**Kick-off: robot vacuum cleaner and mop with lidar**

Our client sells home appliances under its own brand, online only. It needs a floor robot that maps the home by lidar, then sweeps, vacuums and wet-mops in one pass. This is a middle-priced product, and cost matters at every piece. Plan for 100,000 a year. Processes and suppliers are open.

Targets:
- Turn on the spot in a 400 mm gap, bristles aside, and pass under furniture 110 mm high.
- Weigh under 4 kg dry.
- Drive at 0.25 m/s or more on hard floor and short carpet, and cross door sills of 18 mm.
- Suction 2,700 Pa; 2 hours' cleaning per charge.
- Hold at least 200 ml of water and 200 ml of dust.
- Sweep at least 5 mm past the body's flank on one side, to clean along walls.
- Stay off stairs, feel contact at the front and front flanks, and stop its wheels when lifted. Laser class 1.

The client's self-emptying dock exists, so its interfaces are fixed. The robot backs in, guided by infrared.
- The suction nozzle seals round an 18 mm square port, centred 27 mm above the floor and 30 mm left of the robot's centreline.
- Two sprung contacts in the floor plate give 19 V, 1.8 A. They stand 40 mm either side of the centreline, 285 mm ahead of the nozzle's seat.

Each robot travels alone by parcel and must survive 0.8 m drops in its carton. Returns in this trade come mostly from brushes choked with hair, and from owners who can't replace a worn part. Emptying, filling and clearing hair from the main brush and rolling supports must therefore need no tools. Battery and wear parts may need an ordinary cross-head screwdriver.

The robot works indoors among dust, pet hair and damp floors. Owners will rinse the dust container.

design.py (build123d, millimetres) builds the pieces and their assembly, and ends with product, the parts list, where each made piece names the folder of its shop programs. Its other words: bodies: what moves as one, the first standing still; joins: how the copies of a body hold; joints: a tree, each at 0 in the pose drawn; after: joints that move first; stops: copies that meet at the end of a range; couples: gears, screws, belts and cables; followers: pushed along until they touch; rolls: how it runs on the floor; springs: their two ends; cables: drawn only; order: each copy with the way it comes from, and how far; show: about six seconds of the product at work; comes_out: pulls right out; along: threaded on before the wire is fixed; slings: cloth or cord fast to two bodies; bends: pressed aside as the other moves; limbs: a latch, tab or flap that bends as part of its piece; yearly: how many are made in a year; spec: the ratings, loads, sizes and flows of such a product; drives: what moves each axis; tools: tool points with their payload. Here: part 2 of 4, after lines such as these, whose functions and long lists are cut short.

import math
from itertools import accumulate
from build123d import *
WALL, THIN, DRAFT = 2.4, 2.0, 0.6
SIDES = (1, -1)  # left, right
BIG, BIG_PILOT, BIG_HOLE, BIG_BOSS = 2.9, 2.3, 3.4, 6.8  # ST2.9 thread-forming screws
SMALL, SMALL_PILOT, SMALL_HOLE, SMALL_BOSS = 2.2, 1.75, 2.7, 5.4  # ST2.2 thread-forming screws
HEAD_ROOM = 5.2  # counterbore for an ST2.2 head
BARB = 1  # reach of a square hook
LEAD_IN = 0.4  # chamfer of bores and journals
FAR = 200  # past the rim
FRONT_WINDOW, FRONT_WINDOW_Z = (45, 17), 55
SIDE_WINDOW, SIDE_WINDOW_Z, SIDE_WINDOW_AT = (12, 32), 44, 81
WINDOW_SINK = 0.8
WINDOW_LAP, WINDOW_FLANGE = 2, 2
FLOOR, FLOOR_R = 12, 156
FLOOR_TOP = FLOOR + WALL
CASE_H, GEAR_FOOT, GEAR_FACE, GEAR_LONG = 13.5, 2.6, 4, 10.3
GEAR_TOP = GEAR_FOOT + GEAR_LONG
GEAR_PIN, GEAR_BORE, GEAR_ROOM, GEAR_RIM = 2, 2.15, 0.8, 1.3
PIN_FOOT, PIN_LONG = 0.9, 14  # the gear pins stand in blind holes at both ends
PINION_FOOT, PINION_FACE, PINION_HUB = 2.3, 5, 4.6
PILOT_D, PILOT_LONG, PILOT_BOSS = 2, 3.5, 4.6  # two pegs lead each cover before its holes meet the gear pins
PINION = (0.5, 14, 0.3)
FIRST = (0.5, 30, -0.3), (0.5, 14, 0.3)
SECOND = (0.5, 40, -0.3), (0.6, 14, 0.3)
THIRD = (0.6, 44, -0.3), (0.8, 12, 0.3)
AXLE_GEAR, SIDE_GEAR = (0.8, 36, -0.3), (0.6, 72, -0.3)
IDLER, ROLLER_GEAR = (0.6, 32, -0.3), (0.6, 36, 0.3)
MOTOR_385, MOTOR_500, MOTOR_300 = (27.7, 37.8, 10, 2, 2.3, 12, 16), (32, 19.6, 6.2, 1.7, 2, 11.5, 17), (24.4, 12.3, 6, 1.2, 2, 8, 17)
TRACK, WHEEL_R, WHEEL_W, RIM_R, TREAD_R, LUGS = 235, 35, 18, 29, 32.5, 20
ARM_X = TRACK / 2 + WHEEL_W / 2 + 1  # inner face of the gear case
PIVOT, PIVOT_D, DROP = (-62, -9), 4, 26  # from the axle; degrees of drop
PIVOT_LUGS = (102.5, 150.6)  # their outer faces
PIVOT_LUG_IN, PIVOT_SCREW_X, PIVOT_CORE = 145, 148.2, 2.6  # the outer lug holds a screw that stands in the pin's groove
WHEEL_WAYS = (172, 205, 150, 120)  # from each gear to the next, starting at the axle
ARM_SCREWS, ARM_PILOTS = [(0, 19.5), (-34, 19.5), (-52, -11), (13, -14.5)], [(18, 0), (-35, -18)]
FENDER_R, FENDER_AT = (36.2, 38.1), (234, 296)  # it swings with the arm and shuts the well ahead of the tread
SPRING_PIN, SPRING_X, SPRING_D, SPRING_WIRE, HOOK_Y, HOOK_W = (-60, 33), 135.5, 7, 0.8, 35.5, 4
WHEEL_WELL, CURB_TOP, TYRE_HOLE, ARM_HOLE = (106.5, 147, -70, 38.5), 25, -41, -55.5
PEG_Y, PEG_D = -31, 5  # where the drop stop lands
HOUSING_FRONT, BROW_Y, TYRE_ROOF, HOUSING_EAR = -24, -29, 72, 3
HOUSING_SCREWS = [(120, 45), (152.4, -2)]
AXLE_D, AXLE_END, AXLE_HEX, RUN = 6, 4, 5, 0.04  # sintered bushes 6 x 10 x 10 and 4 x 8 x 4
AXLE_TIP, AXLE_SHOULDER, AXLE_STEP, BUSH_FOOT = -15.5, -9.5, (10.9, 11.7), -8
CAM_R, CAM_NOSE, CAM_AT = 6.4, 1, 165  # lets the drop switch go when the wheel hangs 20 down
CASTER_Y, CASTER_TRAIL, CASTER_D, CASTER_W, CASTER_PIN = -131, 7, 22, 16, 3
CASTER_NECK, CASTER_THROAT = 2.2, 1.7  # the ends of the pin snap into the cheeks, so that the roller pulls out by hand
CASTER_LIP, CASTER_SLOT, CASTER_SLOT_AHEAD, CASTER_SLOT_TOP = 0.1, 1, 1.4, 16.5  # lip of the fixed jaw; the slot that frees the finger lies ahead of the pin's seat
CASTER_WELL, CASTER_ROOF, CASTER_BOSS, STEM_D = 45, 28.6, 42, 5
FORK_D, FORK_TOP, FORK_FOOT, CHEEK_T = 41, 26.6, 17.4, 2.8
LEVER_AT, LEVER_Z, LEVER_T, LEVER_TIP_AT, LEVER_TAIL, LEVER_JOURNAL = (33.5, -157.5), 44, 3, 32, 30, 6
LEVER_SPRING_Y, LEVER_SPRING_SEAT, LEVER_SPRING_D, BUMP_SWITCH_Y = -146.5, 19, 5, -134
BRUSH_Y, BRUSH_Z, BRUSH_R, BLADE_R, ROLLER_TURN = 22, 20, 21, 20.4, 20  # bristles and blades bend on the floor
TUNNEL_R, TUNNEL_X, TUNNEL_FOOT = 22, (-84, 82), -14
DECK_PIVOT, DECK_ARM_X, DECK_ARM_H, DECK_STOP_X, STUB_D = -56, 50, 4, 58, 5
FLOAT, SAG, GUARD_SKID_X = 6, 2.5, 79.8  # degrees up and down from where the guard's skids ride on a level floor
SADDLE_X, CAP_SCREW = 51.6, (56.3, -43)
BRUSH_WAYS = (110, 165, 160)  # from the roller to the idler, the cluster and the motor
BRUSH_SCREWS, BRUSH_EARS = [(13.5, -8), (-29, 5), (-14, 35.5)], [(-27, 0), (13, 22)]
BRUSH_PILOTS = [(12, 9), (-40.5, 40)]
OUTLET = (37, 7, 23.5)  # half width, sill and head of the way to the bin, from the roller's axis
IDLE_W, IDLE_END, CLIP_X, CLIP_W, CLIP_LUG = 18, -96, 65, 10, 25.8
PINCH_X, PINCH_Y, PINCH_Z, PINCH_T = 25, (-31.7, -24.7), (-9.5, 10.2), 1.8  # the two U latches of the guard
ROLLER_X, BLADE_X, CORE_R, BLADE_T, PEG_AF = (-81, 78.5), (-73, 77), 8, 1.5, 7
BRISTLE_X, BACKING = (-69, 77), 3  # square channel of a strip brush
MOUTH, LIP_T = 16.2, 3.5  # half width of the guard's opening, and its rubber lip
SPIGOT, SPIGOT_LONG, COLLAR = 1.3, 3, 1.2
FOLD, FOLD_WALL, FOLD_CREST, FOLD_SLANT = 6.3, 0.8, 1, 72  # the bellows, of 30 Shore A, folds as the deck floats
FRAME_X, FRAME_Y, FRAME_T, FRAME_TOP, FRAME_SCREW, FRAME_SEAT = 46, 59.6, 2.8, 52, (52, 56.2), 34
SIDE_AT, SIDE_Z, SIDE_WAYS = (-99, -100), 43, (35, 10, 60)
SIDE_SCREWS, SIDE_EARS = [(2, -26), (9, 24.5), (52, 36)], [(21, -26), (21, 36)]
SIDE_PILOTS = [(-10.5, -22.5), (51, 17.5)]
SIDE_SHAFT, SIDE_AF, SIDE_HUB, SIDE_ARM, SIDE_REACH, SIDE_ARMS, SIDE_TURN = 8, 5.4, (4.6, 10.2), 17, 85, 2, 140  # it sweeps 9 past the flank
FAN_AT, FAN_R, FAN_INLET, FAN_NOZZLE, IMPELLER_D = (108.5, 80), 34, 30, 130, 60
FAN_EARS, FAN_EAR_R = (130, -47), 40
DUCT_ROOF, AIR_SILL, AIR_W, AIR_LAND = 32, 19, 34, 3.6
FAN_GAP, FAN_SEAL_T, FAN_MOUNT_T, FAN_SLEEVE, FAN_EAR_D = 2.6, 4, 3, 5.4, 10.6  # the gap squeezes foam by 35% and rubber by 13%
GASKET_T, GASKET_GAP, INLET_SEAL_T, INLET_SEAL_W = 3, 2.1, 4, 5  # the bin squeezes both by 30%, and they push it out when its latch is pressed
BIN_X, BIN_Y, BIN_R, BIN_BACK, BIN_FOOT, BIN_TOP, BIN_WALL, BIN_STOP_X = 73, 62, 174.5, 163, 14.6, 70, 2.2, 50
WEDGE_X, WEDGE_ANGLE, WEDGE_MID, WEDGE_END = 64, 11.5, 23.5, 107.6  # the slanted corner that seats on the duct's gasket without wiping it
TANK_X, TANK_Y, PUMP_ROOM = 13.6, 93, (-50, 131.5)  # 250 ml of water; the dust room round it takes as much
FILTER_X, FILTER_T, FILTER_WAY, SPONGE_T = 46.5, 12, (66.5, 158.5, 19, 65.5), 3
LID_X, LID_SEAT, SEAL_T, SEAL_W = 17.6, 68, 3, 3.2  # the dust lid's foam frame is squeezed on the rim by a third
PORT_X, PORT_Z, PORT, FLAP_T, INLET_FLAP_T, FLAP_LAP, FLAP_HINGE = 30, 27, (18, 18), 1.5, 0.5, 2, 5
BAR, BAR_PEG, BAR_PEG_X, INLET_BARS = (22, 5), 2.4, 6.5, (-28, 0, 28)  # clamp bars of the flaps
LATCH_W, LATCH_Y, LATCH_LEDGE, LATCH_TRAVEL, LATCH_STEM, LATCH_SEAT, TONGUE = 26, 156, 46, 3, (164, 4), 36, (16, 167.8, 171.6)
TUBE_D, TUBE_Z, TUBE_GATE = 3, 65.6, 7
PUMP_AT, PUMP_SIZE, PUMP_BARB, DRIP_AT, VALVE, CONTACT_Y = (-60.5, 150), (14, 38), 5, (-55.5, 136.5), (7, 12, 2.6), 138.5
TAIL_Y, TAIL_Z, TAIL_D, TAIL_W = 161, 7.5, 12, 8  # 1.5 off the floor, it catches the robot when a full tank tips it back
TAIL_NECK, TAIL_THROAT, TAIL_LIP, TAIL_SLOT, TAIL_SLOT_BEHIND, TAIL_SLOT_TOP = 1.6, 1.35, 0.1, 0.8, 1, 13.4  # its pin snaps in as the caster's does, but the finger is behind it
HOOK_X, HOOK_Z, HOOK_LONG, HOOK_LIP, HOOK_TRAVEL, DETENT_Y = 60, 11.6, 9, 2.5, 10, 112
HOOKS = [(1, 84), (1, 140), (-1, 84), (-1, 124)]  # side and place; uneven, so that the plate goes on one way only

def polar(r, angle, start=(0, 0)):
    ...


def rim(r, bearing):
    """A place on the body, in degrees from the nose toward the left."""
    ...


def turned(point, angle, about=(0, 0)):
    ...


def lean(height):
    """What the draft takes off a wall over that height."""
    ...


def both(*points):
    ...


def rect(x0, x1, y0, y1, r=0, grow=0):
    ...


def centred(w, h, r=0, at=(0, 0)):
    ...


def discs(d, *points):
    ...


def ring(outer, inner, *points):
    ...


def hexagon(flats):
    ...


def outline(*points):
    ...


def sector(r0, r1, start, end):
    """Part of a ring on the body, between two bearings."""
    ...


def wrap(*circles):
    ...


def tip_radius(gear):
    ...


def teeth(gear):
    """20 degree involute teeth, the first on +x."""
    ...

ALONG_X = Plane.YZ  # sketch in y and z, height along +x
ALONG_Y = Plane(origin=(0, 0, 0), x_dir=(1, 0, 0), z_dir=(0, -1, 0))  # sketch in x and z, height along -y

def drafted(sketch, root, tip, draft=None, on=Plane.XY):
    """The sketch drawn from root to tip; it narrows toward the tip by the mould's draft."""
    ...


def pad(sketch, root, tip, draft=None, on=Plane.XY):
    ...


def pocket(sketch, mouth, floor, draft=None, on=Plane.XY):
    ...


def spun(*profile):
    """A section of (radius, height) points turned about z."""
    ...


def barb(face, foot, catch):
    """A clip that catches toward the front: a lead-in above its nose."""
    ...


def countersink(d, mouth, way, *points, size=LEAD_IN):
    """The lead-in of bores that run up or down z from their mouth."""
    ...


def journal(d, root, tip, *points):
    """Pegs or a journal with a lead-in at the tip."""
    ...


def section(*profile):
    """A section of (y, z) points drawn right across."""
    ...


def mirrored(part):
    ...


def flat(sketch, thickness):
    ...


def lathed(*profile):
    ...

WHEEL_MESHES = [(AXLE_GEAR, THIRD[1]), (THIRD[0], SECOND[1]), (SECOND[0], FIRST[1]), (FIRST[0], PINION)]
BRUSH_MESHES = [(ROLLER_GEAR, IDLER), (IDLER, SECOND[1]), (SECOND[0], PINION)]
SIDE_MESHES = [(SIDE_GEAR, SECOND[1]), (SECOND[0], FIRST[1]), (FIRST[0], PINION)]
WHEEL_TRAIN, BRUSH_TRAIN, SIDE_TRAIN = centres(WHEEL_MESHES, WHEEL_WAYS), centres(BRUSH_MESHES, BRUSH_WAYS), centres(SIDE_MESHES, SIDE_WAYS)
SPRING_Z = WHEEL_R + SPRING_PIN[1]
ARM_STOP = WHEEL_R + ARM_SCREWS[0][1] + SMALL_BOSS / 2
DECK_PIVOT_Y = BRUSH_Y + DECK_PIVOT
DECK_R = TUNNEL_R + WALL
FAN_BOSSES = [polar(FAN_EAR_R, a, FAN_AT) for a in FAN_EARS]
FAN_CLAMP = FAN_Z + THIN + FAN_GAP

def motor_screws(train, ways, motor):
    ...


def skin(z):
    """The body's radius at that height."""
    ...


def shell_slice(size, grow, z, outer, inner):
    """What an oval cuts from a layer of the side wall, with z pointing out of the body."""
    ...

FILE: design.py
def window(size, z):
    with BuildPart() as pane:
        add(shell_slice(size, 0, z, WINDOW_SINK, WALL))
        add(shell_slice(size, WINDOW_LAP, z, WALL, WALL + WINDOW_FLANGE))
        add(shell_slice(size, -1.6, z, WINDOW_SINK + THIN, 6), mode=Mode.SUBTRACT)
    return pane.part


def make_front_window():
    return window(FRONT_WINDOW, FRONT_WINDOW_Z)


def make_side_window():
    return window(SIDE_WINDOW, SIDE_WINDOW_Z)


EYE_SOCKET_R, EYE_SOCKETS = 162.5, [(0, 14), (15, 8), (-15, 8)]  # for the loom from the main board, and the wall sensors' leads


def eye_unit(size, z, eyes, sockets=()):
    """A bought infrared unit that seats on a window's flange."""
    with BuildPart() as unit:
        add(shell_slice(size, 1, z, WALL + WINDOW_FLANGE, WALL + WINDOW_FLANGE + 4))
        pad(discs(4.6, *eyes), skin(z) - 7, skin(z) - WALL - 1.3, 0)
        for x, wide in sockets:
            pad(centred(wide, 4.2, at=(x, 0)), skin(z) - 8, EYE_SOCKET_R, 0)
    return unit.part


LEVER_TIP = tuple(a - b for a, b in zip(rim(skin(LEVER_Z) - WALL - 3, LEVER_TIP_AT), LEVER_AT))


def make_bumper_lever():
    """About its post; the same either way up."""
    seat = LEVER_SPRING_Y - LEVER_AT[1]
    with BuildPart() as lever:
        pad(wrap(((0, 0), 5), (LEVER_TIP, 3)) + rect(-LEVER_T / 2, LEVER_T / 2, 0, LEVER_TAIL, 1) + outline((0, 0), (12, 3), (1, 20)), -LEVER_T / 2, LEVER_T / 2)
        pad(discs(LEVER_T - 0.2, (seat, 0)), 0, -LEVER_T / 2 - 2.5, 0, ALONG_X)  # peg in the spring
        pocket(discs(LEVER_JOURNAL + 0.2), -LEVER_T / 2, LEVER_T / 2)
    return lever.part


# ---------------------------------------------------------------- gears and their cases
def rim_radius(gear):
    """The middle of the rim under the teeth."""
    return tip_radius(gear) - 2.25 * gear[0] - GEAR_RIM / 2


def web_recess(gear, hub, face, depth):
    pocket(ring(2 * rim_radius(gear) - GEAR_RIM, hub), face, face + depth, 2)


def cluster(wheel, pinion):
    with BuildPart() as gear:
        pad(teeth(wheel), 0, GEAR_FACE, 0)
        web_recess(wheel, 5.4, 0, 1)
        if tip_radius(wheel) > 2 * tip_radius(pinion):
            web_recess(wheel, 2 * tip_radius(pinion) + 0.6, GEAR_FACE, -1)
        pad(teeth(pinion), GEAR_FACE, GEAR_LONG, 0)
        pocket(discs(GEAR_BORE), 0, GEAR_LONG, 0)
        countersink(GEAR_BORE, 0, 1)
        countersink(GEAR_BORE, GEAR_LONG, -1)
    return gear.part


def make_first_gear():
    return cluster(*FIRST)


def make_second_gear():
    return cluster(*SECOND)


def make_third_gear():
    return cluster(*THIRD)


def pinion(motor):
    """Pressed on the knurled shaft until that ends in its blind hub."""
    bore, depth = motor[4] - 0.04, motor[5] - PINION_FOOT
    with BuildPart() as gear:
        pad(teeth(PINION), 0, PINION_FACE, 0)
        pad(discs(PINION_HUB), PINION_FACE, depth + 1)
        pocket(discs(bore), 0, depth, 0)
        countersink(bore, 0, 1)
    return gear.part


def make_motor_pinion():
    return pinion(MOTOR_385)


def make_side_pinion():
    return pinion(MOTOR_500)


GEAR_STEP = GEAR_FOOT + GEAR_FACE + 0.6  # where the upper plane of teeth begins


def make_axle_gear():
    with BuildPart() as gear:
        pad(teeth(AXLE_GEAR), GEAR_STEP, GEAR_TOP, 0)
        web_recess(AXLE_GEAR, 10.2, GEAR_STEP, 1.7)
        web_recess(AXLE_GEAR, 10.2, GEAR_TOP, -1.7)
        pad(discs(10), GEAR_STEP, THIN + 0.15)
        # clearance, press seat, and the lip that stops on the axle's step
        loose, tight, lip = AXLE_D / 2 + 0.1, AXLE_D / 2 - 0.05, AXLE_END / 2 + 0.15
        on_step = lambda r: (r, AXLE_STEP[0] + (AXLE_STEP[1] - AXLE_STEP[0]) * (AXLE_D - RUN - 2 * r) / (AXLE_D - AXLE_END))
        add(spun((0, THIN), (loose + LEAD_IN, THIN), (loose, THIN + LEAD_IN + 0.15), (loose - 0.05, GEAR_STEP - 1.5), (tight, GEAR_STEP - 1), on_step(tight), on_step(lip), (lip, GEAR_TOP), (0, GEAR_TOP)), mode=Mode.SUBTRACT)
    return gear.part


def make_idler_gear():
    with BuildPart() as gear:
        pad(teeth(IDLER), GEAR_STEP, GEAR_TOP, 0)
        web_recess(IDLER, 5.4, GEAR_TOP, -2.5)
        pad(discs(5.4), GEAR_STEP, GEAR_FOOT)
        pocket(discs(GEAR_BORE), GEAR_FOOT, GEAR_TOP, 0)
        countersink(GEAR_BORE, GEAR_FOOT, 1)
    return gear.part


ROLLER_BEARING_FOOT = -1.2  # ball bearing 6800


def make_roller_gear():
    seat = ROLLER_BEARING_FOOT + 5
    with BuildPart() as gear:
        pad(teeth(ROLLER_GEAR), GEAR_STEP, GEAR_TOP, 0)
        web_recess(ROLLER_GEAR, 12.2, GEAR_STEP, 1.7)
        web_recess(ROLLER_GEAR, 12.2, GEAR_TOP, -1.7)
        pad(discs(12), GEAR_STEP, seat)
        pad(discs(10.08), seat, ROLLER_BEARING_FOOT, 0)
        pad(discs(10.08), ROLLER_BEARING_FOOT, -3, 10)  # lead-in
        journal(9.8, GEAR_TOP, CASE_H + THIN)
        pad(centred(PEG_AF, PEG_AF, 0.8), -3, -10)
        chamfer(gear.edges().group_by(Axis.Z)[0], LEAD_IN)
        pocket(discs(5.4), CASE_H + THIN, -1.5)
        pocket(discs(3), -1.5, -8)
    return gear.part


SIDE_SEAT, SIDE_TIP = SIDE_Z - SIDE_HUB[1], SIDE_Z - SIDE_HUB[0] - 3


def make_side_gear():
    with BuildPart() as gear:
        pad(teeth(SIDE_GEAR), GEAR_FOOT, GEAR_FOOT + GEAR_FACE, 0)
        web_recess(SIDE_GEAR, 12, GEAR_FOOT, 1)
        web_recess(SIDE_GEAR, 12, GEAR_FOOT + GEAR_FACE, -1)
        journal(SIDE_SHAFT, GEAR_FOOT, 0)
        pad(discs(SIDE_SHAFT + 2.4), GEAR_FOOT + GEAR_FACE, GEAR_TOP)
        pad(discs(SIDE_SHAFT), GEAR_TOP, SIDE_SEAT)
        pad(centred(SIDE_AF, SIDE_AF, 0.6), SIDE_SEAT, SIDE_TIP)
        pocket(discs(4.2), 0, SIDE_TIP - 7.5)
        pocket(discs(SMALL_PILOT), SIDE_TIP, SIDE_TIP - 6, 0)
    return gear.part


def rooms(train, meshes, motor_room):
    return [(at, tip_radius(mesh[0]) + GEAR_ROOM) for at, mesh in zip(train, meshes)] + [(train[-1], motor_room)]


def grown(circles):
    return [(at, r + THIN) for at, r in circles]


def case_features(outside, room, screws, pilots, train, ways, motor):
    """Floor, wall, screw and pilot bosses, gear seats and the motor's seat of a gear case."""
    pad(outside, 0, CASE_H)
    pocket(room, CASE_H, THIN)
    pad(discs(SMALL_BOSS, *screws) + discs(PILOT_BOSS, *pilots), 0, CASE_H)
    pocket(discs(SMALL_PILOT, *screws), CASE_H, THIN)
    pocket(discs(PILOT_D + 0.2, *pilots), CASE_H, THIN + 3)
    countersink(PILOT_D + 0.2, CASE_H, -1, *pilots, size=0.3)
    pad(discs(5, *train[1:-1]), THIN, GEAR_FOOT - 0.1)
    pocket(discs(GEAR_PIN - 0.02, *train[1:-1]), GEAR_FOOT, PIN_FOOT, 0)
    countersink(GEAR_PIN - 0.02, GEAR_FOOT - 0.1, -1, *train[1:-1], size=0.3)
    pocket(discs(motor[2] + 0.1, train[-1]) + discs(2.8, *motor_screws(train, ways, motor)), 0, THIN)


def cover_features(outside, screws, pilots, train):
    pad(outside + discs(SMALL_BOSS, *screws) + discs(PILOT_BOSS, *pilots), CASE_H, CASE_H + THIN)
    journal(PILOT_D, CASE_H, CASE_H - PILOT_LONG, *pilots)
    pad(discs(5, *train[1:-1]), CASE_H, GEAR_TOP + 0.1)
    pad(discs(GEAR_PIN + 2, *train[1:-1]), CASE_H + THIN, PIN_LONG + 2 * PIN_FOOT + 0.1)
    pocket(discs(GEAR_PIN + 0.1, *train[1:-1]), GEAR_TOP, PIN_FOOT + PIN_LONG + 0.1)
    countersink(GEAR_PIN + 0.1, GEAR_TOP + 0.1, 1, *train[1:-1])
    pocket(discs(SMALL_HOLE, *screws), GEAR_TOP, CASE_H + THIN)


# ---------------------------------------------------------------- wheel module: x to the rear, y up, z outward from the axle
ARM_ROOMS = rooms(WHEEL_TRAIN, WHEEL_MESHES, 13)
ARM_SHAPE = [*grown(ARM_ROOMS), (PIVOT, 4.4)]
PEG = turned((PEG_Y, CURB_TOP + PEG_D / 2 - WHEEL_R), DROP, PIVOT)


def spring_ear():
    return wrap((SPRING_PIN, 4.4), (WHEEL_TRAIN[-1], 12))


def make_left_gear_case():
    with BuildPart() as case:
        pad(spring_ear(), 0, THIN)
        case_features(wrap(*ARM_SHAPE), wrap(*ARM_ROOMS, (PIVOT, 4.4 - THIN)), ARM_SCREWS, ARM_PILOTS, WHEEL_TRAIN, WHEEL_WAYS, MOTOR_385)
        pad(discs(HOOK_W, SPRING_PIN), THIN, CASE_H)
        sleeve_end = WHEEL_WELL[0] + 0.2 - ARM_X
        for end in (sleeve_end, CASE_H):
            pad(discs(8.4, PIVOT), 0, end)
        pad(wrap(*[(polar(r, CAM_AT, PIVOT), CAM_NOSE) for r in (PIVOT_D - 0.5, CAM_R)]), 0, sleeve_end + 6)  # cam of the drop switch
        pocket(discs(PIVOT_D + 0.15 + 2 * lean(CASE_H - sleeve_end), PIVOT), CASE_H, sleeve_end)  # the pin bears at its far end and in the cover
        for end in (THIN, sleeve_end + 0.7):
            pad(sector(*FENDER_R, *FENDER_AT), 0, end)
        pad(discs(14.4), 0, BUSH_FOOT - 1.2)
        add(spun((0, THIN), (5.1 + LEAD_IN, THIN), (5.1, THIN - LEAD_IN), (5.05, BUSH_FOOT + 5.5), (4.97, BUSH_FOOT + 5), (4.97, BUSH_FOOT), (0, BUSH_FOOT)), mode=Mode.SUBTRACT)  # seat of the bush
        pocket(discs(AXLE_D + 1), BUSH_FOOT, BUSH_FOOT - 1.2)
    return case.part


def make_right_gear_case():
    return mirrored(make_left_gear_case())


def make_left_gear_cover():
    face = CASE_H + THIN
    with BuildPart() as cover:
        cover_features(wrap(*ARM_SHAPE) + spring_ear(), ARM_SCREWS, ARM_PILOTS, WHEEL_TRAIN)
        pad(discs(12), face, GEAR_TOP + 5.2)
        pocket(discs(7.95), CASE_H, GEAR_TOP + 4.2, 0)
        countersink(7.95, CASE_H, 1)
        pad(discs(6.6, PIVOT), face, PIVOT_LUG_IN - 0.2 - ARM_X)
        pocket(discs(PIVOT_D + 0.15, PIVOT), CASE_H, FAR, 0)
        pad(discs(PEG_D, PEG), face, WHEEL_WELL[1] + WALL - ARM_X)  # lands on the curb at full drop
        pocket(discs(2, PEG), CASE_H, face + 4, 0)
    return cover.part


def make_right_gear_cover():
    return mirrored(make_left_gear_cover())


AXLE_OUT = GEAR_TOP + 4
AXLE_PROFILE = [(0, AXLE_TIP), ((AXLE_D - RUN) / 2, AXLE_TIP), ((AXLE_D - RUN) / 2, AXLE_STEP[0]), ((AXLE_END - RUN) / 2, AXLE_STEP[1]), ((AXLE_END - RUN) / 2, AXLE_OUT - 0.3), ((AXLE_END - RUN) / 2 - 0.3, AXLE_OUT), (0, AXLE_OUT)]
AXLE_THREAD = 6


def make_axle():
    """Knurled under its gear."""
    with BuildPart() as axle:
        add(spun(*AXLE_PROFILE))
        pocket(discs(2 * AXLE_D) - hexagon(AXLE_HEX), AXLE_TIP, AXLE_SHOULDER, 0)
        pocket(discs(3), AXLE_TIP, AXLE_TIP + AXLE_THREAD, 0)  # M3
        add(spun((0, AXLE_TIP), (1.25, AXLE_TIP), (1.25, AXLE_TIP + AXLE_THREAD + 1.5), (0, AXLE_TIP + AXLE_THREAD + 2.25)), mode=Mode.SUBTRACT)
    return axle.part


def headed(d, head, high, length):
    """Section of a pin, from the face under its head to a chamfered tip."""
    return [(0, -high), (head / 2, -high), (head / 2, 0), (d / 2, 0), (d / 2, length - 0.4), (d / 2 - 0.4, length), (0, length)]


PIVOT_GRIP = PIVOT_LUGS[1] - PIVOT_LUGS[0]
PIVOT_GROOVE = [PIVOT_LUGS[1] - PIVOT_SCREW_X + way * (SMALL / 2 + 0.15) for way in (-1, 1)]  # for the screw that holds it
PIVOT_PROFILE = headed(PIVOT_D, 6.6, 1.3, PIVOT_GRIP + 0.4)


def make_pivot_pin():
    with BuildPart() as pin:
        add(spun(*PIVOT_PROFILE))
        pocket(ring(8, PIVOT_CORE), *PIVOT_GROOVE)
    return pin.part


WHEEL_MID = TRACK / 2 - ARM_X
HUB_SEAT = AXLE_TIP - 1.5


def rim_faces(r):
    for s in SIDES:
        pad(discs(2 * r), WHEEL_MID, WHEEL_MID + s * WHEEL_W / 2)


def make_wheel_hub():
    back, mouth = WHEEL_MID - WHEEL_W / 2, WHEEL_MID + WHEEL_W / 2
    with BuildPart() as hub:
        rim_faces(RIM_R)
        pocket(discs(2 * (RIM_R - WALL)), mouth, back + WALL)
        with PolarLocations(0, 6):
            pad(rect(4, RIM_R - 1.5, -0.8, 0.8), back + WALL, AXLE_SHOULDER - 0.5)
        pad(discs(10.6), back + WALL, AXLE_SHOULDER)
        pocket(hexagon(AXLE_HEX + 0.1), AXLE_SHOULDER, AXLE_TIP, 0)
        pocket(discs(7), back, HUB_SEAT)
        pocket(discs(3.3), HUB_SEAT, AXLE_TIP)
    return hub.part


def make_hub_envelope():
    with BuildPart() as body:
        rim_faces(RIM_R)
    return body.part


def make_tyre():
    pitch = 360 / LUGS
    with BuildPart() as tyre:
        rim_faces(TREAD_R)
        for s in SIDES:  # two rows of lugs, half a pitch apart
            with PolarLocations(0, LUGS, start_angle=pitch / 4 * s):
                pad(sector(TREAD_R - 1, WHEEL_R, -pitch / 3, pitch / 3), WHEEL_MID, WHEEL_MID + s * (WHEEL_W / 2 - 0.5))
        add(make_hub_envelope(), mode=Mode.SUBTRACT)
    return tyre.part


def housing_rooms():
    """For the tyre, the gear case and the spring's hook; the front is open under the brow, where the arm and its fender swing."""
    x0, x1, _, y1 = WHEEL_WELL
    front = rect(x0 - 5, x1, BROW_Y - 6, BROW_Y + 1) + rect(ARM_X - 2, x1, BROW_Y, HOUSING_FRONT - 0.2)
    return [drafted(rect(x0, ARM_X + 0.4, BROW_Y, y1), CURB_TOP, TYRE_ROOF), drafted(rect(ARM_X - 2, x1, HOUSING_FRONT - 6, y1), CURB_TOP, ARM_STOP), drafted(front, CURB_TOP, ARM_STOP + 1.4),
            drafted(centred(SPRING_D - 0.4, HOOK_W + 1, at=(SPRING_X + 1, HOOK_Y)), ARM_STOP, SPRING_Z - 1.5)]


def make_left_wheel_housing():
    x0, x1, _, y1 = WHEEL_WELL
    with BuildPart() as housing:
        pad(rect(x0 - WALL, ARM_X + 0.4 + WALL, BROW_Y - WALL, y1 + WALL, 2), CURB_TOP, TYRE_ROOF + WALL)
        pad(rect(ARM_X - 2, x1 + WALL, HOUSING_FRONT, y1 + WALL, 2), CURB_TOP, ARM_STOP + WALL)
        pad(rect(ARM_X + 1, SPRING_X + 7, HOOK_Y - HOOK_W / 2 - 0.1, HOOK_Y + HOOK_W / 2), ARM_STOP + WALL, SPRING_Z + 1.5)  # bridge for the spring's hook
        for (x, y), inward in zip(HOUSING_SCREWS, ((0, -4), (-3.6, 0))):
            pad(wrap(((x, y), 3.3), ((x + inward[0], y + inward[1]), 3.3)), CURB_TOP, CURB_TOP + HOUSING_EAR)
        add(housing_rooms(), mode=Mode.SUBTRACT)
        pocket(discs(BIG_HOLE, *HOUSING_SCREWS), CURB_TOP, CURB_TOP + HOUSING_EAR)
    return housing.part


def make_right_wheel_housing():
    return mirrored(make_left_wheel_housing())


def coil(outer, wire, length):
    return flat(ring(outer, outer - 2 * wire), length)


SPRING_START = SPRING_PIN[0] + HOOK_W / 2
SPRING_LONG = HOOK_Y - HOOK_W / 2 - SPRING_START
LEVER_SPRING_LONG = LEVER_AT[0] - LEVER_T / 2 - LEVER_SPRING_SEAT
LEVER_WIRE, LATCH_SPRING_D, LATCH_WIRE = 0.6, 6.5, 0.6


def make_suspension_spring():
    return coil(SPRING_D, SPRING_WIRE, SPRING_LONG)


def make_lever_spring():
    return coil(LEVER_SPRING_D, LEVER_WIRE, LEVER_SPRING_LONG)


def make_latch_spring():
    return coil(LATCH_SPRING_D, LATCH_WIRE, LATCH_LEDGE - LATCH_SEAT)


# ---------------------------------------------------------------- caster: about its stem, heights from the floor
FORK_UNDER, CHEEK_X = FORK_TOP - WALL, CASTER_W / 2 + 0.2


def caster_bore():
    """The pin's seat, and the slot that frees the finger ahead of it."""
    y, z = CASTER_TRAIL, CASTER_D / 2
    middle, end = y - CASTER_SLOT_AHEAD, CASTER_SLOT_TOP - CASTER_SLOT / 2
    slot = rect(middle - CASTER_SLOT / 2, middle + CASTER_SLOT / 2, z, end) + discs(CASTER_SLOT, (middle, end))
    return drafted(discs(CASTER_NECK + 0.04, (y, z)) + slot, FAR, -CHEEK_X - 4, 0, ALONG_X)


def make_caster_fork():
    y, z, throat = CASTER_TRAIL, CASTER_D / 2, CASTER_THROAT / 2
    mouth = y + CASTER_NECK / 2 - CASTER_LIP - throat
    sides = lambda *half: [(mouth + u, v) for u, v in half] + [(mouth - u, v) for u, v in half[::-1]]
    with BuildPart() as fork:
        pad(discs(FORK_D), FORK_TOP, FORK_FOOT)
        pocket(discs(FORK_D - 2 * THIN), FORK_FOOT, FORK_UNDER)
        for s in SIDES:  # each cheek is solid above and behind the pin, where the load goes, and has a finger ahead of it
            cheek = section((-10, FORK_TOP), (y - 4.2, FORK_FOOT), (y - 3.6, z - 3), (y + 3, z - 3), (y + 3.4, FORK_FOOT), (y + 7, FORK_TOP))
            add(cheek & drafted(rect(s * (CHEEK_X - lean(FORK_UNDER - z)), s * (CHEEK_X + CHEEK_T), -FORK_D, FORK_D), FORK_UNDER, 0))
        pocket(outline(*sides((throat + 0.9, z - 3), (throat, z - 1.2), (throat, z))), -CHEEK_X - 4, CHEEK_X + 4, 0, ALONG_X)
        pad(discs(STEM_D + 4.6), FORK_TOP, CASTER_ROOF)
        pocket(discs(STEM_D - 0.06), FORK_UNDER, CASTER_ROOF, 0)
        add(caster_bore(), mode=Mode.SUBTRACT)
    return fork.part


CASTER_PIN_HALF = [(CASTER_PIN / 2, CHEEK_X - 0.6), (CASTER_NECK / 2, CHEEK_X - 0.2), (CASTER_NECK / 2, CHEEK_X + CHEEK_T), (0, CHEEK_X + CHEEK_T)]
CASTER_PIN_PROFILE = [(r, -z) for r, z in CASTER_PIN_HALF[::-1]] + CASTER_PIN_HALF


def make_caster_pin():
    return lathed(*CASTER_PIN_PROFILE)


def crowned_roller(d, width, pin, crown):
    r, half, bore = d / 2, width / 2, pin / 2 + 0.1
    with BuildPart() as roller:
        with BuildSketch(Plane.XZ):
            with BuildLine():
                Polyline((r - crown, half), (bore + lean(half), half), (bore, 0), (bore + lean(half), -half), (r - crown, -half))
                ThreePointArc((r - crown, -half), (r, 0), (r - crown, half))
            make_face()
        revolve(axis=Axis.Z)
        for s in SIDES:
            pocket(ring(d - 2 * crown - 3, 2 * pin + 1), s * half, s * 1.2)
    return roller.part


def make_caster_roller():
    return crowned_roller(CASTER_D, CASTER_W, CASTER_PIN, 2)


def make_tail_roller():
    return crowned_roller(TAIL_D, TAIL_W, GEAR_PIN, 0.5)


TAIL_PIN_HALF = [(GEAR_PIN / 2, TAIL_W / 2 - 0.2), (TAIL_NECK / 2, TAIL_W / 2), (TAIL_NECK / 2, PIN_LONG / 2), (0, PIN_LONG / 2)]
TAIL_PIN_PROFILE = [(r, -z) for r, z in TAIL_PIN_HALF[::-1]] + TAIL_PIN_HALF


def make_tail_pin():
    return lathed(*TAIL_PIN_PROFILE)


STEM_GROOVE = (CASTER_BOSS + 0.1, CASTER_BOSS + 0.85)  # for a DIN 6799 4 clip
STEM_PROFILE = [(0, FORK_UNDER - 1.5), (4, FORK_UNDER - 1.5), (4, FORK_UNDER), (STEM_D / 2, FORK_UNDER), (STEM_D / 2, CASTER_BOSS + 2.2), (STEM_D / 2 - 0.4, CASTER_BOSS + 2.6), (0, CASTER_BOSS + 2.6)]


def make_caster_stem():
    with BuildPart() as stem:
        add(spun(*STEM_PROFILE))
        pocket(ring(8, 4), *STEM_GROOVE)
    return stem.part


# ---------------------------------------------------------------- brush deck: about the roller's axis
HOOD_BACK, WAY_Z = DECK_R + 0.2, (OUTLET[1] + OUTLET[2]) / 2


def vault(r, x0, x1):
    """Half a tube over the axis, with drafted ends."""
    return drafted(discs(2 * r), -FAR, FAR, 0, ALONG_X) & drafted(rect(x0, x1, -2 * r, 2 * r), 0, 2 * r)


def dirt_way(grow=0):
    """Section of the way from the roller to the bin, about its middle."""
    half, sill, head = OUTLET
    return centred(2 * (half + grow), head - sill + 2 * grow, 3 + grow)


def outlet_core():
    return drafted(Pos(0, WAY_Z) * dirt_way(), -HOOD_BACK - SPIGOT_LONG, -2, on=ALONG_Y)


def drive_end_cores():
    end = TUNNEL_X[1]
    return [drafted(discs(23.2), end, end - WALL - 1, 0, ALONG_X), drafted(discs(SMALL_PILOT, *BRUSH_EARS), end, end - 6.5, 0, ALONG_X)]


def make_brush_deck():
    x0, x1 = TUNNEL_X
    half, _, head = OUTLET
    with BuildPart() as deck:
        add(vault(DECK_R, x0, x1 + 1))
        pad(rect(x0, x1 + 1, -DECK_R, DECK_R), 0, TUNNEL_FOOT)
        # hood over the outlet, with the spigot of the bellows
        pad(rect(-half - WALL - 0.3, half + WALL + 0.3, 0, HOOD_BACK + 1), 0, head + WALL)
        pocket(rect(-FAR, FAR, HOOD_BACK, FAR), 0, FAR, 0)
        pad(Pos(0, WAY_Z) * dirt_way(SPIGOT), -HOOD_BACK, -HOOD_BACK - SPIGOT_LONG, on=ALONG_Y)
        # pocket of the idle bearing, lugs for the guard's hooks, and staples for its latches, which also key it sideways
        idle = rect(IDLE_END - WALL, x0 + 1, -IDLE_W / 2 - WALL, IDLE_W / 2 + WALL)
        pad(idle, 0, IDLE_W / 2 + WALL)
        pad(idle + [rect(s * CLIP_X - CLIP_W / 2, s * CLIP_X + CLIP_W / 2, 0, CLIP_LUG) for s in SIDES], 0, TUNNEL_FOOT)
        for x in (PINCH_X, -PINCH_X):
            window = x - CLIP_W / 2 - 0.2, x + CLIP_W / 2 + 0.2, PINCH_Y[0] - 0.2, -TUNNEL_R - 3
            pad(rect(*window, 1, WALL) - rect(*window[:3], -TUNNEL_R + 2), 0, -3)
        # arms with their pivot stubs
        for s in SIDES:
            arm = rect(s * DECK_ARM_X - 1.3, s * DECK_ARM_X + 1.3, DECK_PIVOT - DECK_ARM_H, -TUNNEL_R - 0.5)
            pad(arm, 0, DECK_ARM_H)
            pad(arm, 0, -DECK_ARM_H)
            pad(discs(STUB_D - 0.1, (DECK_PIVOT, 0)), s * DECK_ARM_X, s * (SADDLE_X + 3.5), 0, ALONG_X)
        # bosses of the gear case
        (front, _), (rear, high) = BRUSH_EARS
        pad(wrap(((front, 0), 3), ((-TUNNEL_R, 0), 4)), x1 + 1, x1 - 8, 0, ALONG_X)
        pad(rect(x1 - 8, x1 + 1, rear - 3, rear + 3), high - 8, high + 3)
        pocket(rect(x1, FAR, -FAR, FAR), -FAR, FAR, 0)
        # the roller's room
        foot = lean(-TUNNEL_FOOT)
        add(vault(TUNNEL_R, x0 + WALL, x1 - WALL), mode=Mode.SUBTRACT)
        pocket(rect(x0 + WALL, x1 - WALL, -TUNNEL_R, TUNNEL_R, grow=foot), TUNNEL_FOOT, 0)
        pocket(rect(IDLE_END, x0 + 2 * WALL, -IDLE_W / 2 - foot, IDLE_W / 2 + foot), TUNNEL_FOOT, IDLE_W / 2)
        add([outlet_core(), *drive_end_cores()], mode=Mode.SUBTRACT)
    return deck.part


BRUSH_ROOMS = rooms(BRUSH_TRAIN, BRUSH_MESHES, 12.5)


def make_brush_gear_case():
    with BuildPart() as case:
        pad(wrap(*[(at, 3.4) for at in BRUSH_EARS], ((0, 0), 13), (BRUSH_TRAIN[-1], 13)), 0, THIN)
        case_features(wrap(*grown(BRUSH_ROOMS)), wrap(*BRUSH_ROOMS), BRUSH_SCREWS, BRUSH_PILOTS, BRUSH_TRAIN, BRUSH_WAYS, MOTOR_385)
        pad(discs(23), 0, -WALL)
        pad(discs(22.4), THIN, ROLLER_BEARING_FOOT + 5)
        pocket(discs(18.9), ROLLER_BEARING_FOOT + 5, ROLLER_BEARING_FOOT, 0)
        countersink(18.9, ROLLER_BEARING_FOOT + 5, -1)
        pocket(discs(15), ROLLER_BEARING_FOOT, -WALL)
        pocket(discs(SMALL_HOLE, *BRUSH_EARS), 0, THIN)
    return case.part


def make_brush_gear_cover():
    with BuildPart() as cover:
        cover_features(wrap(*grown(BRUSH_ROOMS)), BRUSH_SCREWS, BRUSH_PILOTS, BRUSH_TRAIN)
        pad(discs(12.2), CASE_H, GEAR_TOP + 0.1)
        pocket(discs(10), GEAR_TOP, CASE_H + THIN)
    return cover.part


def make_pivot_cap():
    """About its screw."""
    with BuildPart() as cap:
        pad(rect(SADDLE_X - CAP_SCREW[0], CAP_SCREW[0] - SADDLE_X, -4.5, DECK_PIVOT_Y + 5.2 - CAP_SCREW[1], 2), 0, WALL)
        pocket(discs(BIG_HOLE), 0, WALL)
    return cap.part


def roller_cores():
    """Bearing seat (ball bearing 686) and bore from the idle end, square socket in the driven end, and a blind groove for each strip brush."""
    x0, x1 = ROLLER_X
    socket = lambda grow: centred(PEG_AF + 0.3 + 2 * grow, PEG_AF + 0.3 + 2 * grow, 0.8 + grow)
    idle = [drafted(discs(12.9 + 2 * LEAD_IN), x0, x0 + LEAD_IN, 45, ALONG_X), drafted(discs(12.9), x0, x0 + 5, 0, ALONG_X), drafted(discs(12), x0 + 5, x1 - 9.5, 0.55, ALONG_X)]
    driven = [drafted(socket(LEAD_IN), x1, x1 - LEAD_IN - 0.1, 45, ALONG_X), drafted(socket(0), x1, x1 - 7.5, on=ALONG_X)]
    return idle, driven, [drafted(rect(*BRISTLE_X, -BACKING / 2, BACKING / 2, grow=0.02), -s * FAR, -s * (CORE_R + 0.2), 0, ALONG_Y) for s in SIDES]


def make_roller_core():
    with BuildPart() as core:
        pad(discs(2 * CORE_R), *ROLLER_X, 0, ALONG_X)
        add(Rot(0, 90, 0) * spun((0, ROLLER_X[0]), (CORE_R + 0.6, ROLLER_X[0]), (CORE_R + 0.6, BLADE_X[0] - 2), (0, BLADE_X[0] - 1)))
        for s in SIDES:  # a grooved rail for each blade
            pad(rect(*BLADE_X, -2.2, 2.2), s * (CORE_R - 0.4), s * (CORE_R + 2.6))
            pocket(rect(-FAR, FAR, -BLADE_T / 2 - 0.02, BLADE_T / 2 + 0.02), s * (CORE_R + 2.6), s * CORE_R + s * 0.2)
            # and one for each strip brush
            for way in SIDES:
                pad(rect(BLADE_X[0] - 1.4, ROLLER_X[1], s * (CORE_R - 1), s * (CORE_R + 0.2 + BACKING)), 0, way * (BACKING / 2 + 1.4))
        add([c for end in roller_cores() for c in end], mode=Mode.SUBTRACT)
    return core.part


def make_roller_blade():
    return flat(rect(*BLADE_X, CORE_R + 0.2, BLADE_R, 0.5), BLADE_T)


def make_bristle_strip():
    """A bought strip brush: bristles crimped in a channel."""
    root = CORE_R + 0.2
    with BuildPart() as strip:
        pad(rect(*BRISTLE_X, root, root + BACKING), -BACKING / 2, BACKING / 2)
        pad(rect(*BRISTLE_X, root, BRUSH_R), -1.2, 1.2)
    return strip.part


def make_end_cap():
    """z along the roller, from the face of its bearing."""
    with BuildPart() as cap:
        pad(centred(IDLE_W - 0.3, IDLE_W - 0.3, 2), -1, -7)
        pocket(centred(IDLE_W - 4.3, IDLE_W - 4.3, 1), -7, -3)
        pad(discs(8), -1, 0)
        journal(6.08, 0, 5)
        pocket(discs(2.4), -3, 3.4, 0)
    return cap.part


CLIP_FACE = CLIP_LUG + 0.2


def clip_cores():
    """They form the square catches of the rear hooks, and the slots and catches of the front latches."""
    under, (front, back), (foot, top) = TUNNEL_FOOT - WALL, PINCH_Y, PINCH_Z
    windows = Sketch() + [rect(x - CLIP_W / 2 - 0.5, x + CLIP_W / 2 + 0.5, CLIP_FACE - 3.4, CLIP_FACE + lean(-under)) for x in (CLIP_X, -CLIP_X)]
    slot = section((back - PINCH_T, under), (back - PINCH_T - 0.3, top - PINCH_T), (front + PINCH_T + 0.2, top - PINCH_T), (front + PINCH_T, foot), (front + 0.1, foot), (front, 0.1), (front - 2, 0.1), (front - 2.5, under))
    return drafted(windows, under, 0.1) + (slot & drafted(Sketch() + [centred(CLIP_W + 2, FAR, at=at) for at in both((PINCH_X, 0))], under, top))

def make_brush_guard():
    under, (front, back), top = TUNNEL_FOOT - WALL, PINCH_Y, PINCH_Z[1]
    with BuildPart() as guard:
        pad(rect(IDLE_END - WALL, TUNNEL_X[1] - 0.5, back - PINCH_T, CLIP_FACE + 2.3, 3), under, TUNNEL_FOOT)
        pocket(rect(BLADE_X[0] - 2, BLADE_X[1] + 1, -MOUTH, MOUTH, 2), under, TUNNEL_FOOT)
        latch = section((back + 1, TUNNEL_FOOT), (back + 1, top - 2.2), (back - 1.2, top), (front + 1.3, top), (front + 0.15, top - 1.2), (front, 4), (front - BARB, 1.1), (front - BARB, TUNNEL_FOOT))
        for s in SIDES:  # square hooks at the rear; U latches at the front, which let go when their free legs are pinched
            add(barb(CLIP_FACE, under, 0.1) & drafted(centred(CLIP_W, 3.9, at=(s * CLIP_X, CLIP_FACE - 0.05)), TUNNEL_FOOT, 4.1))
            add(latch & drafted(rect(s * PINCH_X - CLIP_W / 2, s * PINCH_X + CLIP_W / 2, front - 3, back, grow=0.1), TUNNEL_FOOT, top))
            # skids on which the deck rides
            add(section((-20, under), (-10, -BRUSH_Z), (10, -BRUSH_Z), (20, under)) & drafted(centred(WALL, FAR, at=(s * GUARD_SKID_X, 0)), under, -BRUSH_Z))
        add(clip_cores(), mode=Mode.SUBTRACT)
        # fingers under and behind the end cap; the fins bear on the end of the deck's pocket
        pad(centred(WALL, IDLE_W - 4, at=(ROLLER_X[0] - 3, 0)), TUNNEL_FOOT, -IDLE_W / 2 + 0.1)
        pad(centred(WALL, IDLE_W - 1, at=(ROLLER_X[0] - 8.2, 0)) + [rect(IDLE_END + 0.15, ROLLER_X[0] - 8.2, y - 0.9, y + 0.9) for y in (-4.5, 4.5)], TUNNEL_FOOT, 3)
    return guard.part


def make_guard_lip():
    return flat(rect(*BLADE_X, MOUTH + 0.5, MOUTH + 4.5, 0.5), LIP_T)


BELLOWS_LONG = FRAME_Y - BRUSH_Y - HOOD_BACK
FOLD_START, FOLD_END = SPIGOT_LONG + 0.1, BELLOWS_LONG - FRAME_T - 0.3
FOLD_KNEE = FOLD_END - FOLD / math.tan(math.radians(FOLD_SLANT))
FOLD_Z = (FOLD_START + FOLD_KNEE) / 2


def bellows_skin(grow, wall=0, crest=0):
    """Two collars and the fold between them, from outside or under its wall and its flat crest. The fold leans away from the frame."""
    slant, rim = math.radians(FOLD_SLANT), dirt_way(SPIGOT + COLLAR + FOLD - crest)
    knee = FOLD_KNEE + crest / math.tan(slant) - wall / math.sin(slant)
    with BuildPart() as skin:
        pad(rim, knee, FOLD_START + wall, 0)
        pad(rim, knee, FOLD_END, FOLD_SLANT)
        front, rear = skin.edges().filter_by(Plane.XY).group_by(Axis.Z)[:2]
        fillet(front + rear, FOLD_WALL + 0.5 - wall)
        pad(dirt_way(grow), 0, BELLOWS_LONG, 0)
    return skin.part


def bellows_core():
    return bellows_skin(SPIGOT + 0.02, FOLD_WALL, FOLD_CREST)


def make_bellows():
    """z from the hood toward the bin. One collar is bonded on the deck's spigot, the other in the fixed frame."""
    with BuildPart() as bellows:
        add(bellows_skin(SPIGOT + COLLAR))
        add(bellows_core(), mode=Mode.SUBTRACT)
    return bellows.part


def make_bellows_frame():
    """x across, y up from the floor, z forward from the face that carries the gasket."""
    reach, web = FRAME_Y - FRAME_SCREW[1], FRAME_X + 2.6
    with BuildPart() as frame:
        pad(rect(-FRAME_X, FRAME_X, FLOOR_TOP + 0.1, FRAME_TOP, 2) + rect(-web, web, FRAME_SEAT, FRAME_TOP, 2), 0, FRAME_T)
        for s in SIDES:  # slotted ears
            pad(rect(s * (web - 2.2), s * web, FRAME_SEAT, FRAME_TOP - 4) + rect(s * FRAME_X, s * (FRAME_SCREW[0] + 4.4), FRAME_SEAT, FRAME_SEAT + WALL), 0, reach + 3.4)
            pocket(centred(BIG_HOLE, 6, at=(s * FRAME_SCREW[0], FRAME_SEAT + 1)), reach + 3.4, reach - BIG / 2 - 0.1)
        pocket(Pos(0, BRUSH_Z + WAY_Z) * dirt_way(SPIGOT + COLLAR + 0.02), 0, FRAME_T)
    return frame.part


def make_inlet_gasket():
    return flat(dirt_way(SPIGOT + COLLAR + INLET_SEAL_W) - dirt_way(SPIGOT + COLLAR), INLET_SEAL_T)


# ---------------------------------------------------------------- side brush: z down from the motor's face
SIDE_ROOMS = rooms(SIDE_TRAIN, SIDE_MESHES, 12.2)


def lobes(circles):
    return discs(2 * circles[0][1], circles[0][0]) + wrap(*circles[1:])


def make_side_gear_case():
    with BuildPart() as case:
        case_features(lobes(grown(SIDE_ROOMS)), lobes(SIDE_ROOMS), SIDE_SCREWS, SIDE_PILOTS, SIDE_TRAIN, SIDE_WAYS, MOTOR_500)
        pad(discs(11.6), THIN, GEAR_FOOT - 0.1)
        pocket(discs(SIDE_SHAFT + 0.2), 0, GEAR_FOOT)
    return case.part


def make_side_gear_cover():
    with BuildPart() as cover:
        cover_features(lobes(grown(SIDE_ROOMS)) + [wrap((ear, 3.4), (near, 6)) for ear, near in zip(SIDE_EARS, ((12, -15), (24, 22)))], SIDE_SCREWS, SIDE_PILOTS, SIDE_TRAIN)
        pad(discs(SIDE_SHAFT + 5), CASE_H + THIN, SIDE_Z - FLOOR + 1)
        pad(discs(SIDE_SHAFT + 4), CASE_H, GEAR_TOP + 0.1)
        pocket(discs(SIDE_SHAFT + 0.2), GEAR_TOP + 0.1, SIDE_Z - FLOOR + 1)
        countersink(SIDE_SHAFT + 0.2, GEAR_TOP + 0.1, 1)
        pocket(discs(SMALL_HOLE, *SIDE_EARS), CASE_H, CASE_H + THIN)
    return cover.part


TUFT_W, TUFT_ROOT, TUFT_FOOT, TUFT_TOP = 2.4, 9.5, 6, 8.4


def make_side_brush_hub():
    """Heights from the floor."""
    foot, top = SIDE_HUB
    with BuildPart() as hub:
        pad(discs(22), foot, top)
        chamfer(hub.edges().group_by(Axis.Z)[-1], 1.2)
        with PolarLocations(0, SIDE_ARMS):
            pad(rect(9, SIDE_ARM, -2.6, 2.6), foot, TUFT_TOP)
            pocket(rect(TUFT_ROOT, SIDE_ARM + 1, -TUFT_W / 2 - 0.02, TUFT_W / 2 + 0.02), TUFT_TOP, TUFT_FOOT)
            pocket(rect(TUFT_ROOT, SIDE_ARM, -TUFT_W / 2 - 0.1, TUFT_W / 2 + 0.1), top, TUFT_TOP)
        pocket(ring(16.6, 11), top, foot + THIN)
        pocket(centred(SIDE_AF + 0.1, SIDE_AF + 0.1, 0.6), top, SIDE_Z - SIDE_TIP)
        pocket(discs(HEAD_ROOM), foot, foot + 1.7)
        pocket(discs(SMALL_HOLE), foot, top, 0)
    return hub.part


def make_bristle_tuft():
    """As the floor bends it."""
    with BuildPart() as tuft:
        pad(outline((TUFT_ROOT, TUFT_FOOT), (SIDE_ARM + 0.5, TUFT_FOOT), (SIDE_REACH, 0), (SIDE_REACH, 1.6), (SIDE_ARM + 1, TUFT_TOP), (TUFT_ROOT, TUFT_TOP)), -5, 5, 0, ALONG_Y)
        half = [(TUFT_ROOT, TUFT_W / 2), (SIDE_ARM + 0.5, TUFT_W / 2), (SIDE_REACH, 4.5)]
        add(drafted(outline(*half, *[(x, -y) for x, y in half[::-1]]), 0, TUFT_TOP, 0), mode=Mode.INTERSECT)
    return tuft.part


# ---------------------------------------------------------------- fan and its duct
def bin_face(at, angle, z, way=1):
    """A plane on a wall of the bin that looks along that angle (or, inside, against it) and leans by the wall's draft."""
    u, v = polar(1, angle)
    return Plane(origin=(*polar(-lean(BIN_TOP - z), angle, at), z), x_dir=(-way * v, way * u, 0), z_dir=(way * u, way * v, -way * lean(1)))


AIR_MID = polar(WEDGE_MID, 90 - WEDGE_ANGLE, (WEDGE_X, BIN_Y))
WEDGE = bin_face(AIR_MID, -WEDGE_ANGLE, (AIR_SILL + DUCT_ROOF) / 2)


def air_core(start, end):
    """The air's way through the bin's corner and the duct's mouth, between two offsets from that corner's face."""
    half = AIR_W / 2 * math.cos(math.radians(WEDGE_ANGLE))
    return drafted(rect(AIR_MID[1] - half, AIR_MID[1] + half, AIR_SILL, DUCT_ROOF - 0.2, 2), -2 * FAR, 2 * FAR, 0, ALONG_X) & drafted(centred(2 * FAR, FAR), start, end, 0, WEDGE)


def plenum(grow):
    return wrap((FAN_AT, FAN_INLET / 2 + 1.5 + grow), *[((WEDGE_X, AIR_MID[1] + s * (AIR_W / 2 - 1)), 2 + grow) for s in SIDES])


def duct_mouth():
    """The side core that forms the gasket's seat and the window in it."""
    seat = drafted(rect(AIR_MID[1] - 28, AIR_MID[1] + 28, FLOOR_TOP - 3, DUCT_ROOF + 7), WEDGE_X + 15, -FAR, -DRAFT, ALONG_X) & drafted(centred(2 * FAR, FAR), GASKET_GAP, -FAR, 0, WEDGE)
    return seat + air_core(0, GASKET_GAP + WALL + 1)


def make_fan_duct():
    behind_mouth = lambda depth: Pos(AIR_MID) * Rot(0, 0, -WEDGE_ANGLE) * rect(GASKET_GAP - lean(BIN_TOP - FLOOR_TOP) + depth, FAR, -FAR, FAR)
    with BuildPart() as duct:
        for end in (FLOOR_TOP, DUCT_ROOF + WALL):
            pad(plenum(WALL) & behind_mouth(-1), DUCT_ROOF, end)
        pad((plenum(WALL) & behind_mouth(-1)) - behind_mouth(WALL), DUCT_ROOF + WALL, DUCT_ROOF + AIR_LAND)  # the rest of the gasket's seat
        pad(wrap((FAN_AT, FAN_INLET / 2 + 9), *[(at, FAN_EAR_D / 2) for at in FAN_BOSSES]), DUCT_ROOF, DUCT_ROOF + WALL)
        pad(discs(FAN_SLEEVE, *FAN_BOSSES), DUCT_ROOF + WALL, FAN_CLAMP)  # the screws clamp on these, and the fan floats in rubber
        pocket(plenum(0) & behind_mouth(WALL), FLOOR_TOP, DUCT_ROOF)
        add(duct_mouth(), mode=Mode.SUBTRACT)
        pocket(discs(FAN_INLET, FAN_AT), DUCT_ROOF, DUCT_ROOF + WALL)
        pocket(discs(BIG_HOLE, *FAN_BOSSES), DUCT_ROOF, FAN_CLAMP)
    return duct.part


def make_duct_gasket():
    way = (-AIR_W / 2, AIR_W / 2, (AIR_SILL - DUCT_ROOF) / 2, (DUCT_ROOF - AIR_SILL) / 2)
    return flat(rect(*way, 3, grow=AIR_LAND - 0.2) - rect(*way, 2), GASKET_T)


def make_fan_seal():
    return flat(ring(FAN_INLET + 16, FAN_INLET + 2), FAN_SEAL_T)


def make_fan_mount():
    return flat(ring(FAN_EAR_D, FAN_SLEEVE), FAN_MOUNT_T)


FAN_H = 20


def make_fan_housing():
    """A bought blower: scroll, nozzle, ears and the motor with its driver on top."""
    nozzle = lambda grow: Rot(0, 0, FAN_NOZZLE) * rect(0, FAN_R + 2 + (grow < 0), -FAN_R - grow, -8 + grow)
    with BuildPart() as fan:
        pad(discs(2 * FAN_R) + nozzle(0), 0, FAN_H, 0)
        pad(wrap(((0, 0), 20), *[(polar(FAN_EAR_R, a), FAN_EAR_D / 2) for a in FAN_EARS]), 0, THIN)
        pocket(discs(2 * FAN_R - 3) + nozzle(-1.5), 1.5, FAN_H - 1.5, 0)
        pocket(discs(FAN_INLET - 2) + discs(FAN_SLEEVE + 0.6, *[polar(FAN_EAR_R, a) for a in FAN_EARS]), 0, THIN)
        pad(discs(36), FAN_H, FAN_H + 8, 0)
        pad(centred(30, 40, 6), FAN_H + 8, FAN_H + 10)
        pad(centred(10, 5, at=(0, -16)), FAN_H + 10, FAN_H + 14, 0)  # socket
        pocket(discs(4.04), FAN_H - 2, FAN_H + 7, 0)
    return fan.part


def make_fan_impeller():
    with BuildPart() as impeller:
        pad(discs(IMPELLER_D), FAN_H - 4.5, FAN_H - 3)
        pad(ring(IMPELLER_D, FAN_INLET - 2), 3, 4)
        with PolarLocations(21, 9):
            pad(Rot(0, 0, 50) * centred(22, 1), 4, FAN_H - 4.5, 0)
        pad(discs(4), FAN_H - 3, FAN_H + 7, 0)
    return impeller.part


# ---------------------------------------------------------------- bin, tank and mop
INSIDE_R, LID_TOP, DUST_X = BIN_R - BIN_WALL, BIN_TOP + WALL, TANK_X + BIN_WALL
FILTER_MID = FILTER_X + FILTER_T / 2
INLET = (2 * (OUTLET[0] + SPIGOT), OUTLET[2] - OUTLET[1] + 2 * SPIGOT)  # as large as the bellows' bore, so that the dirt meets no step
INLET_FACE, PORT_FACE = bin_face((0, BIN_Y + BIN_WALL), -90, BRUSH_Z + WAY_Z, -1), bin_face((PORT_X, BIN_BACK), 90, PORT_Z)
LID_TABS = [(BIN_Y, -1), (BIN_BACK, 1)]  # the wall that each grips, and the way that it looks


def bin_plan(inset=0):
    corner = Pos(WEDGE_X, BIN_Y) * Rot(0, 0, -WEDGE_ANGLE) * rect(-inset, 30, -10, 60)
    return (rect(-BIN_X, BIN_X, BIN_Y, FAR, max(4 - inset, 0), -inset) & discs(2 * (BIN_R - inset))) - corner - rect(DUST_X, FAR, BIN_BACK, FAR, grow=inset)


def tank_plan(inset=0):
    dry = [rect(-FAR, *PUMP_ROOM, FAR, grow=BIN_WALL + inset), rect(-TANK_X, FAR, LATCH_Y, FAR, grow=BIN_WALL + inset)]
    return (rect(BIN_WALL - BIN_X, TANK_X, TANK_Y, FAR, grow=-inset) & discs(2 * (INSIDE_R - inset))) - dry


def bin_notches():
    """Open to the top: the latch's window, the seat of the contacts, and the lower rim under the dust lid."""
    return [drafted(centred(LATCH_W - 1.2, 9, at=(0, BIN_R - 1)), BIN_TOP, LATCH_LEDGE - LATCH_TRAVEL, 3), drafted(centred(6, 12.1, at=(1 - BIN_X, CONTACT_Y)), BIN_TOP, BIN_TOP - 8),
            drafted(rect(LID_X, FAR, 0, FAR), BIN_TOP, LID_SEAT, 10)]


def bar_places(opening, *places):
    """Where a flap's clamp bars lie, from the middle of its opening."""
    return [(x, opening[1] / 2 + FLAP_HINGE + BAR[1] / 2) for x in places]


def peg_holes(opening, *places):
    return discs(BAR_PEG, *[(x + s * BAR_PEG_X, y) for x, y in bar_places(opening, *places) for s in SIDES])


def tail_seat():
    """The seat of the tail roller's pin, its mouth, and the slot that frees the finger behind it."""
    y, z, throat = TAIL_Y, TAIL_Z, TAIL_THROAT / 2
    middle, end = y + TAIL_SLOT_BEHIND, TAIL_SLOT_TOP - TAIL_SLOT / 2
    mouth = y - TAIL_NECK / 2 + TAIL_LIP + throat
    half = [(throat + 0.7, z - 3.1), (throat, z - 1.4), (throat, z)]
    slot = rect(middle - TAIL_SLOT / 2, middle + TAIL_SLOT / 2, z, end) + discs(TAIL_SLOT, (middle, end))
    return discs(TAIL_NECK + 0.04, (y, z)) + slot + outline(*[(mouth + u, v) for u, v in half], *[(mouth - u, v) for u, v in half[::-1]])


def bin_cores():
    """Side cores: the dirt inlet; the air outlet and the left lugs; the emptying port; the right lugs and the tail roller's bore."""
    inlet = drafted(Pos(0, BRUSH_Z + WAY_Z) * (dirt_way(SPIGOT) + peg_holes(INLET, *INLET_BARS)), FAR, -BIN_Y - 4, 0, ALONG_Y)
    port = drafted(Pos(PORT_X, PORT_Z) * (centred(*PORT, 3) + peg_holes(PORT, 0)), -2 * FAR, 4 - BIN_BACK, 0, ALONG_Y)
    end = HOOK_LONG / 2
    slot = outline((-end - 1.5, HOOK_Z - 1.5), (-end + 1.5, HOOK_Z), (end + 0.1, HOOK_Z), (end + 0.1, BIN_FOOT + 0.2), (-end - 1.5, BIN_FOOT + 0.2))
    lugs = {side: [drafted(Pos(y, 0) * slot, s * HOOK_X, s * 110, -DRAFT, ALONG_X) for s, y in HOOKS if s == side] for side in SIDES}
    return inlet, air_core(-BIN_WALL - 0.5, FAR) + lugs[1], port, drafted(tail_seat(), -FAR, TAIL_W, 0, ALONG_X) + lugs[-1]


def tube_gate(inset=0):
    """The notch in the tank's wall, and the tab of the lid that shuts it round the suction tube."""
    return centred(BIN_WALL + 2 * (not inset), TUBE_GATE - 2 * inset, at=(PUMP_ROOM[0] + BIN_WALL / 2, PUMP_AT[1]))


def tube_bore():
    """It squeezes the tube by 10%."""
    return drafted(discs(0.9 * TUBE_D, (PUMP_AT[1], TUBE_Z)), PUMP_ROOM[0] - 1, PUMP_ROOM[0] + BIN_WALL + 1, 0, ALONG_X)
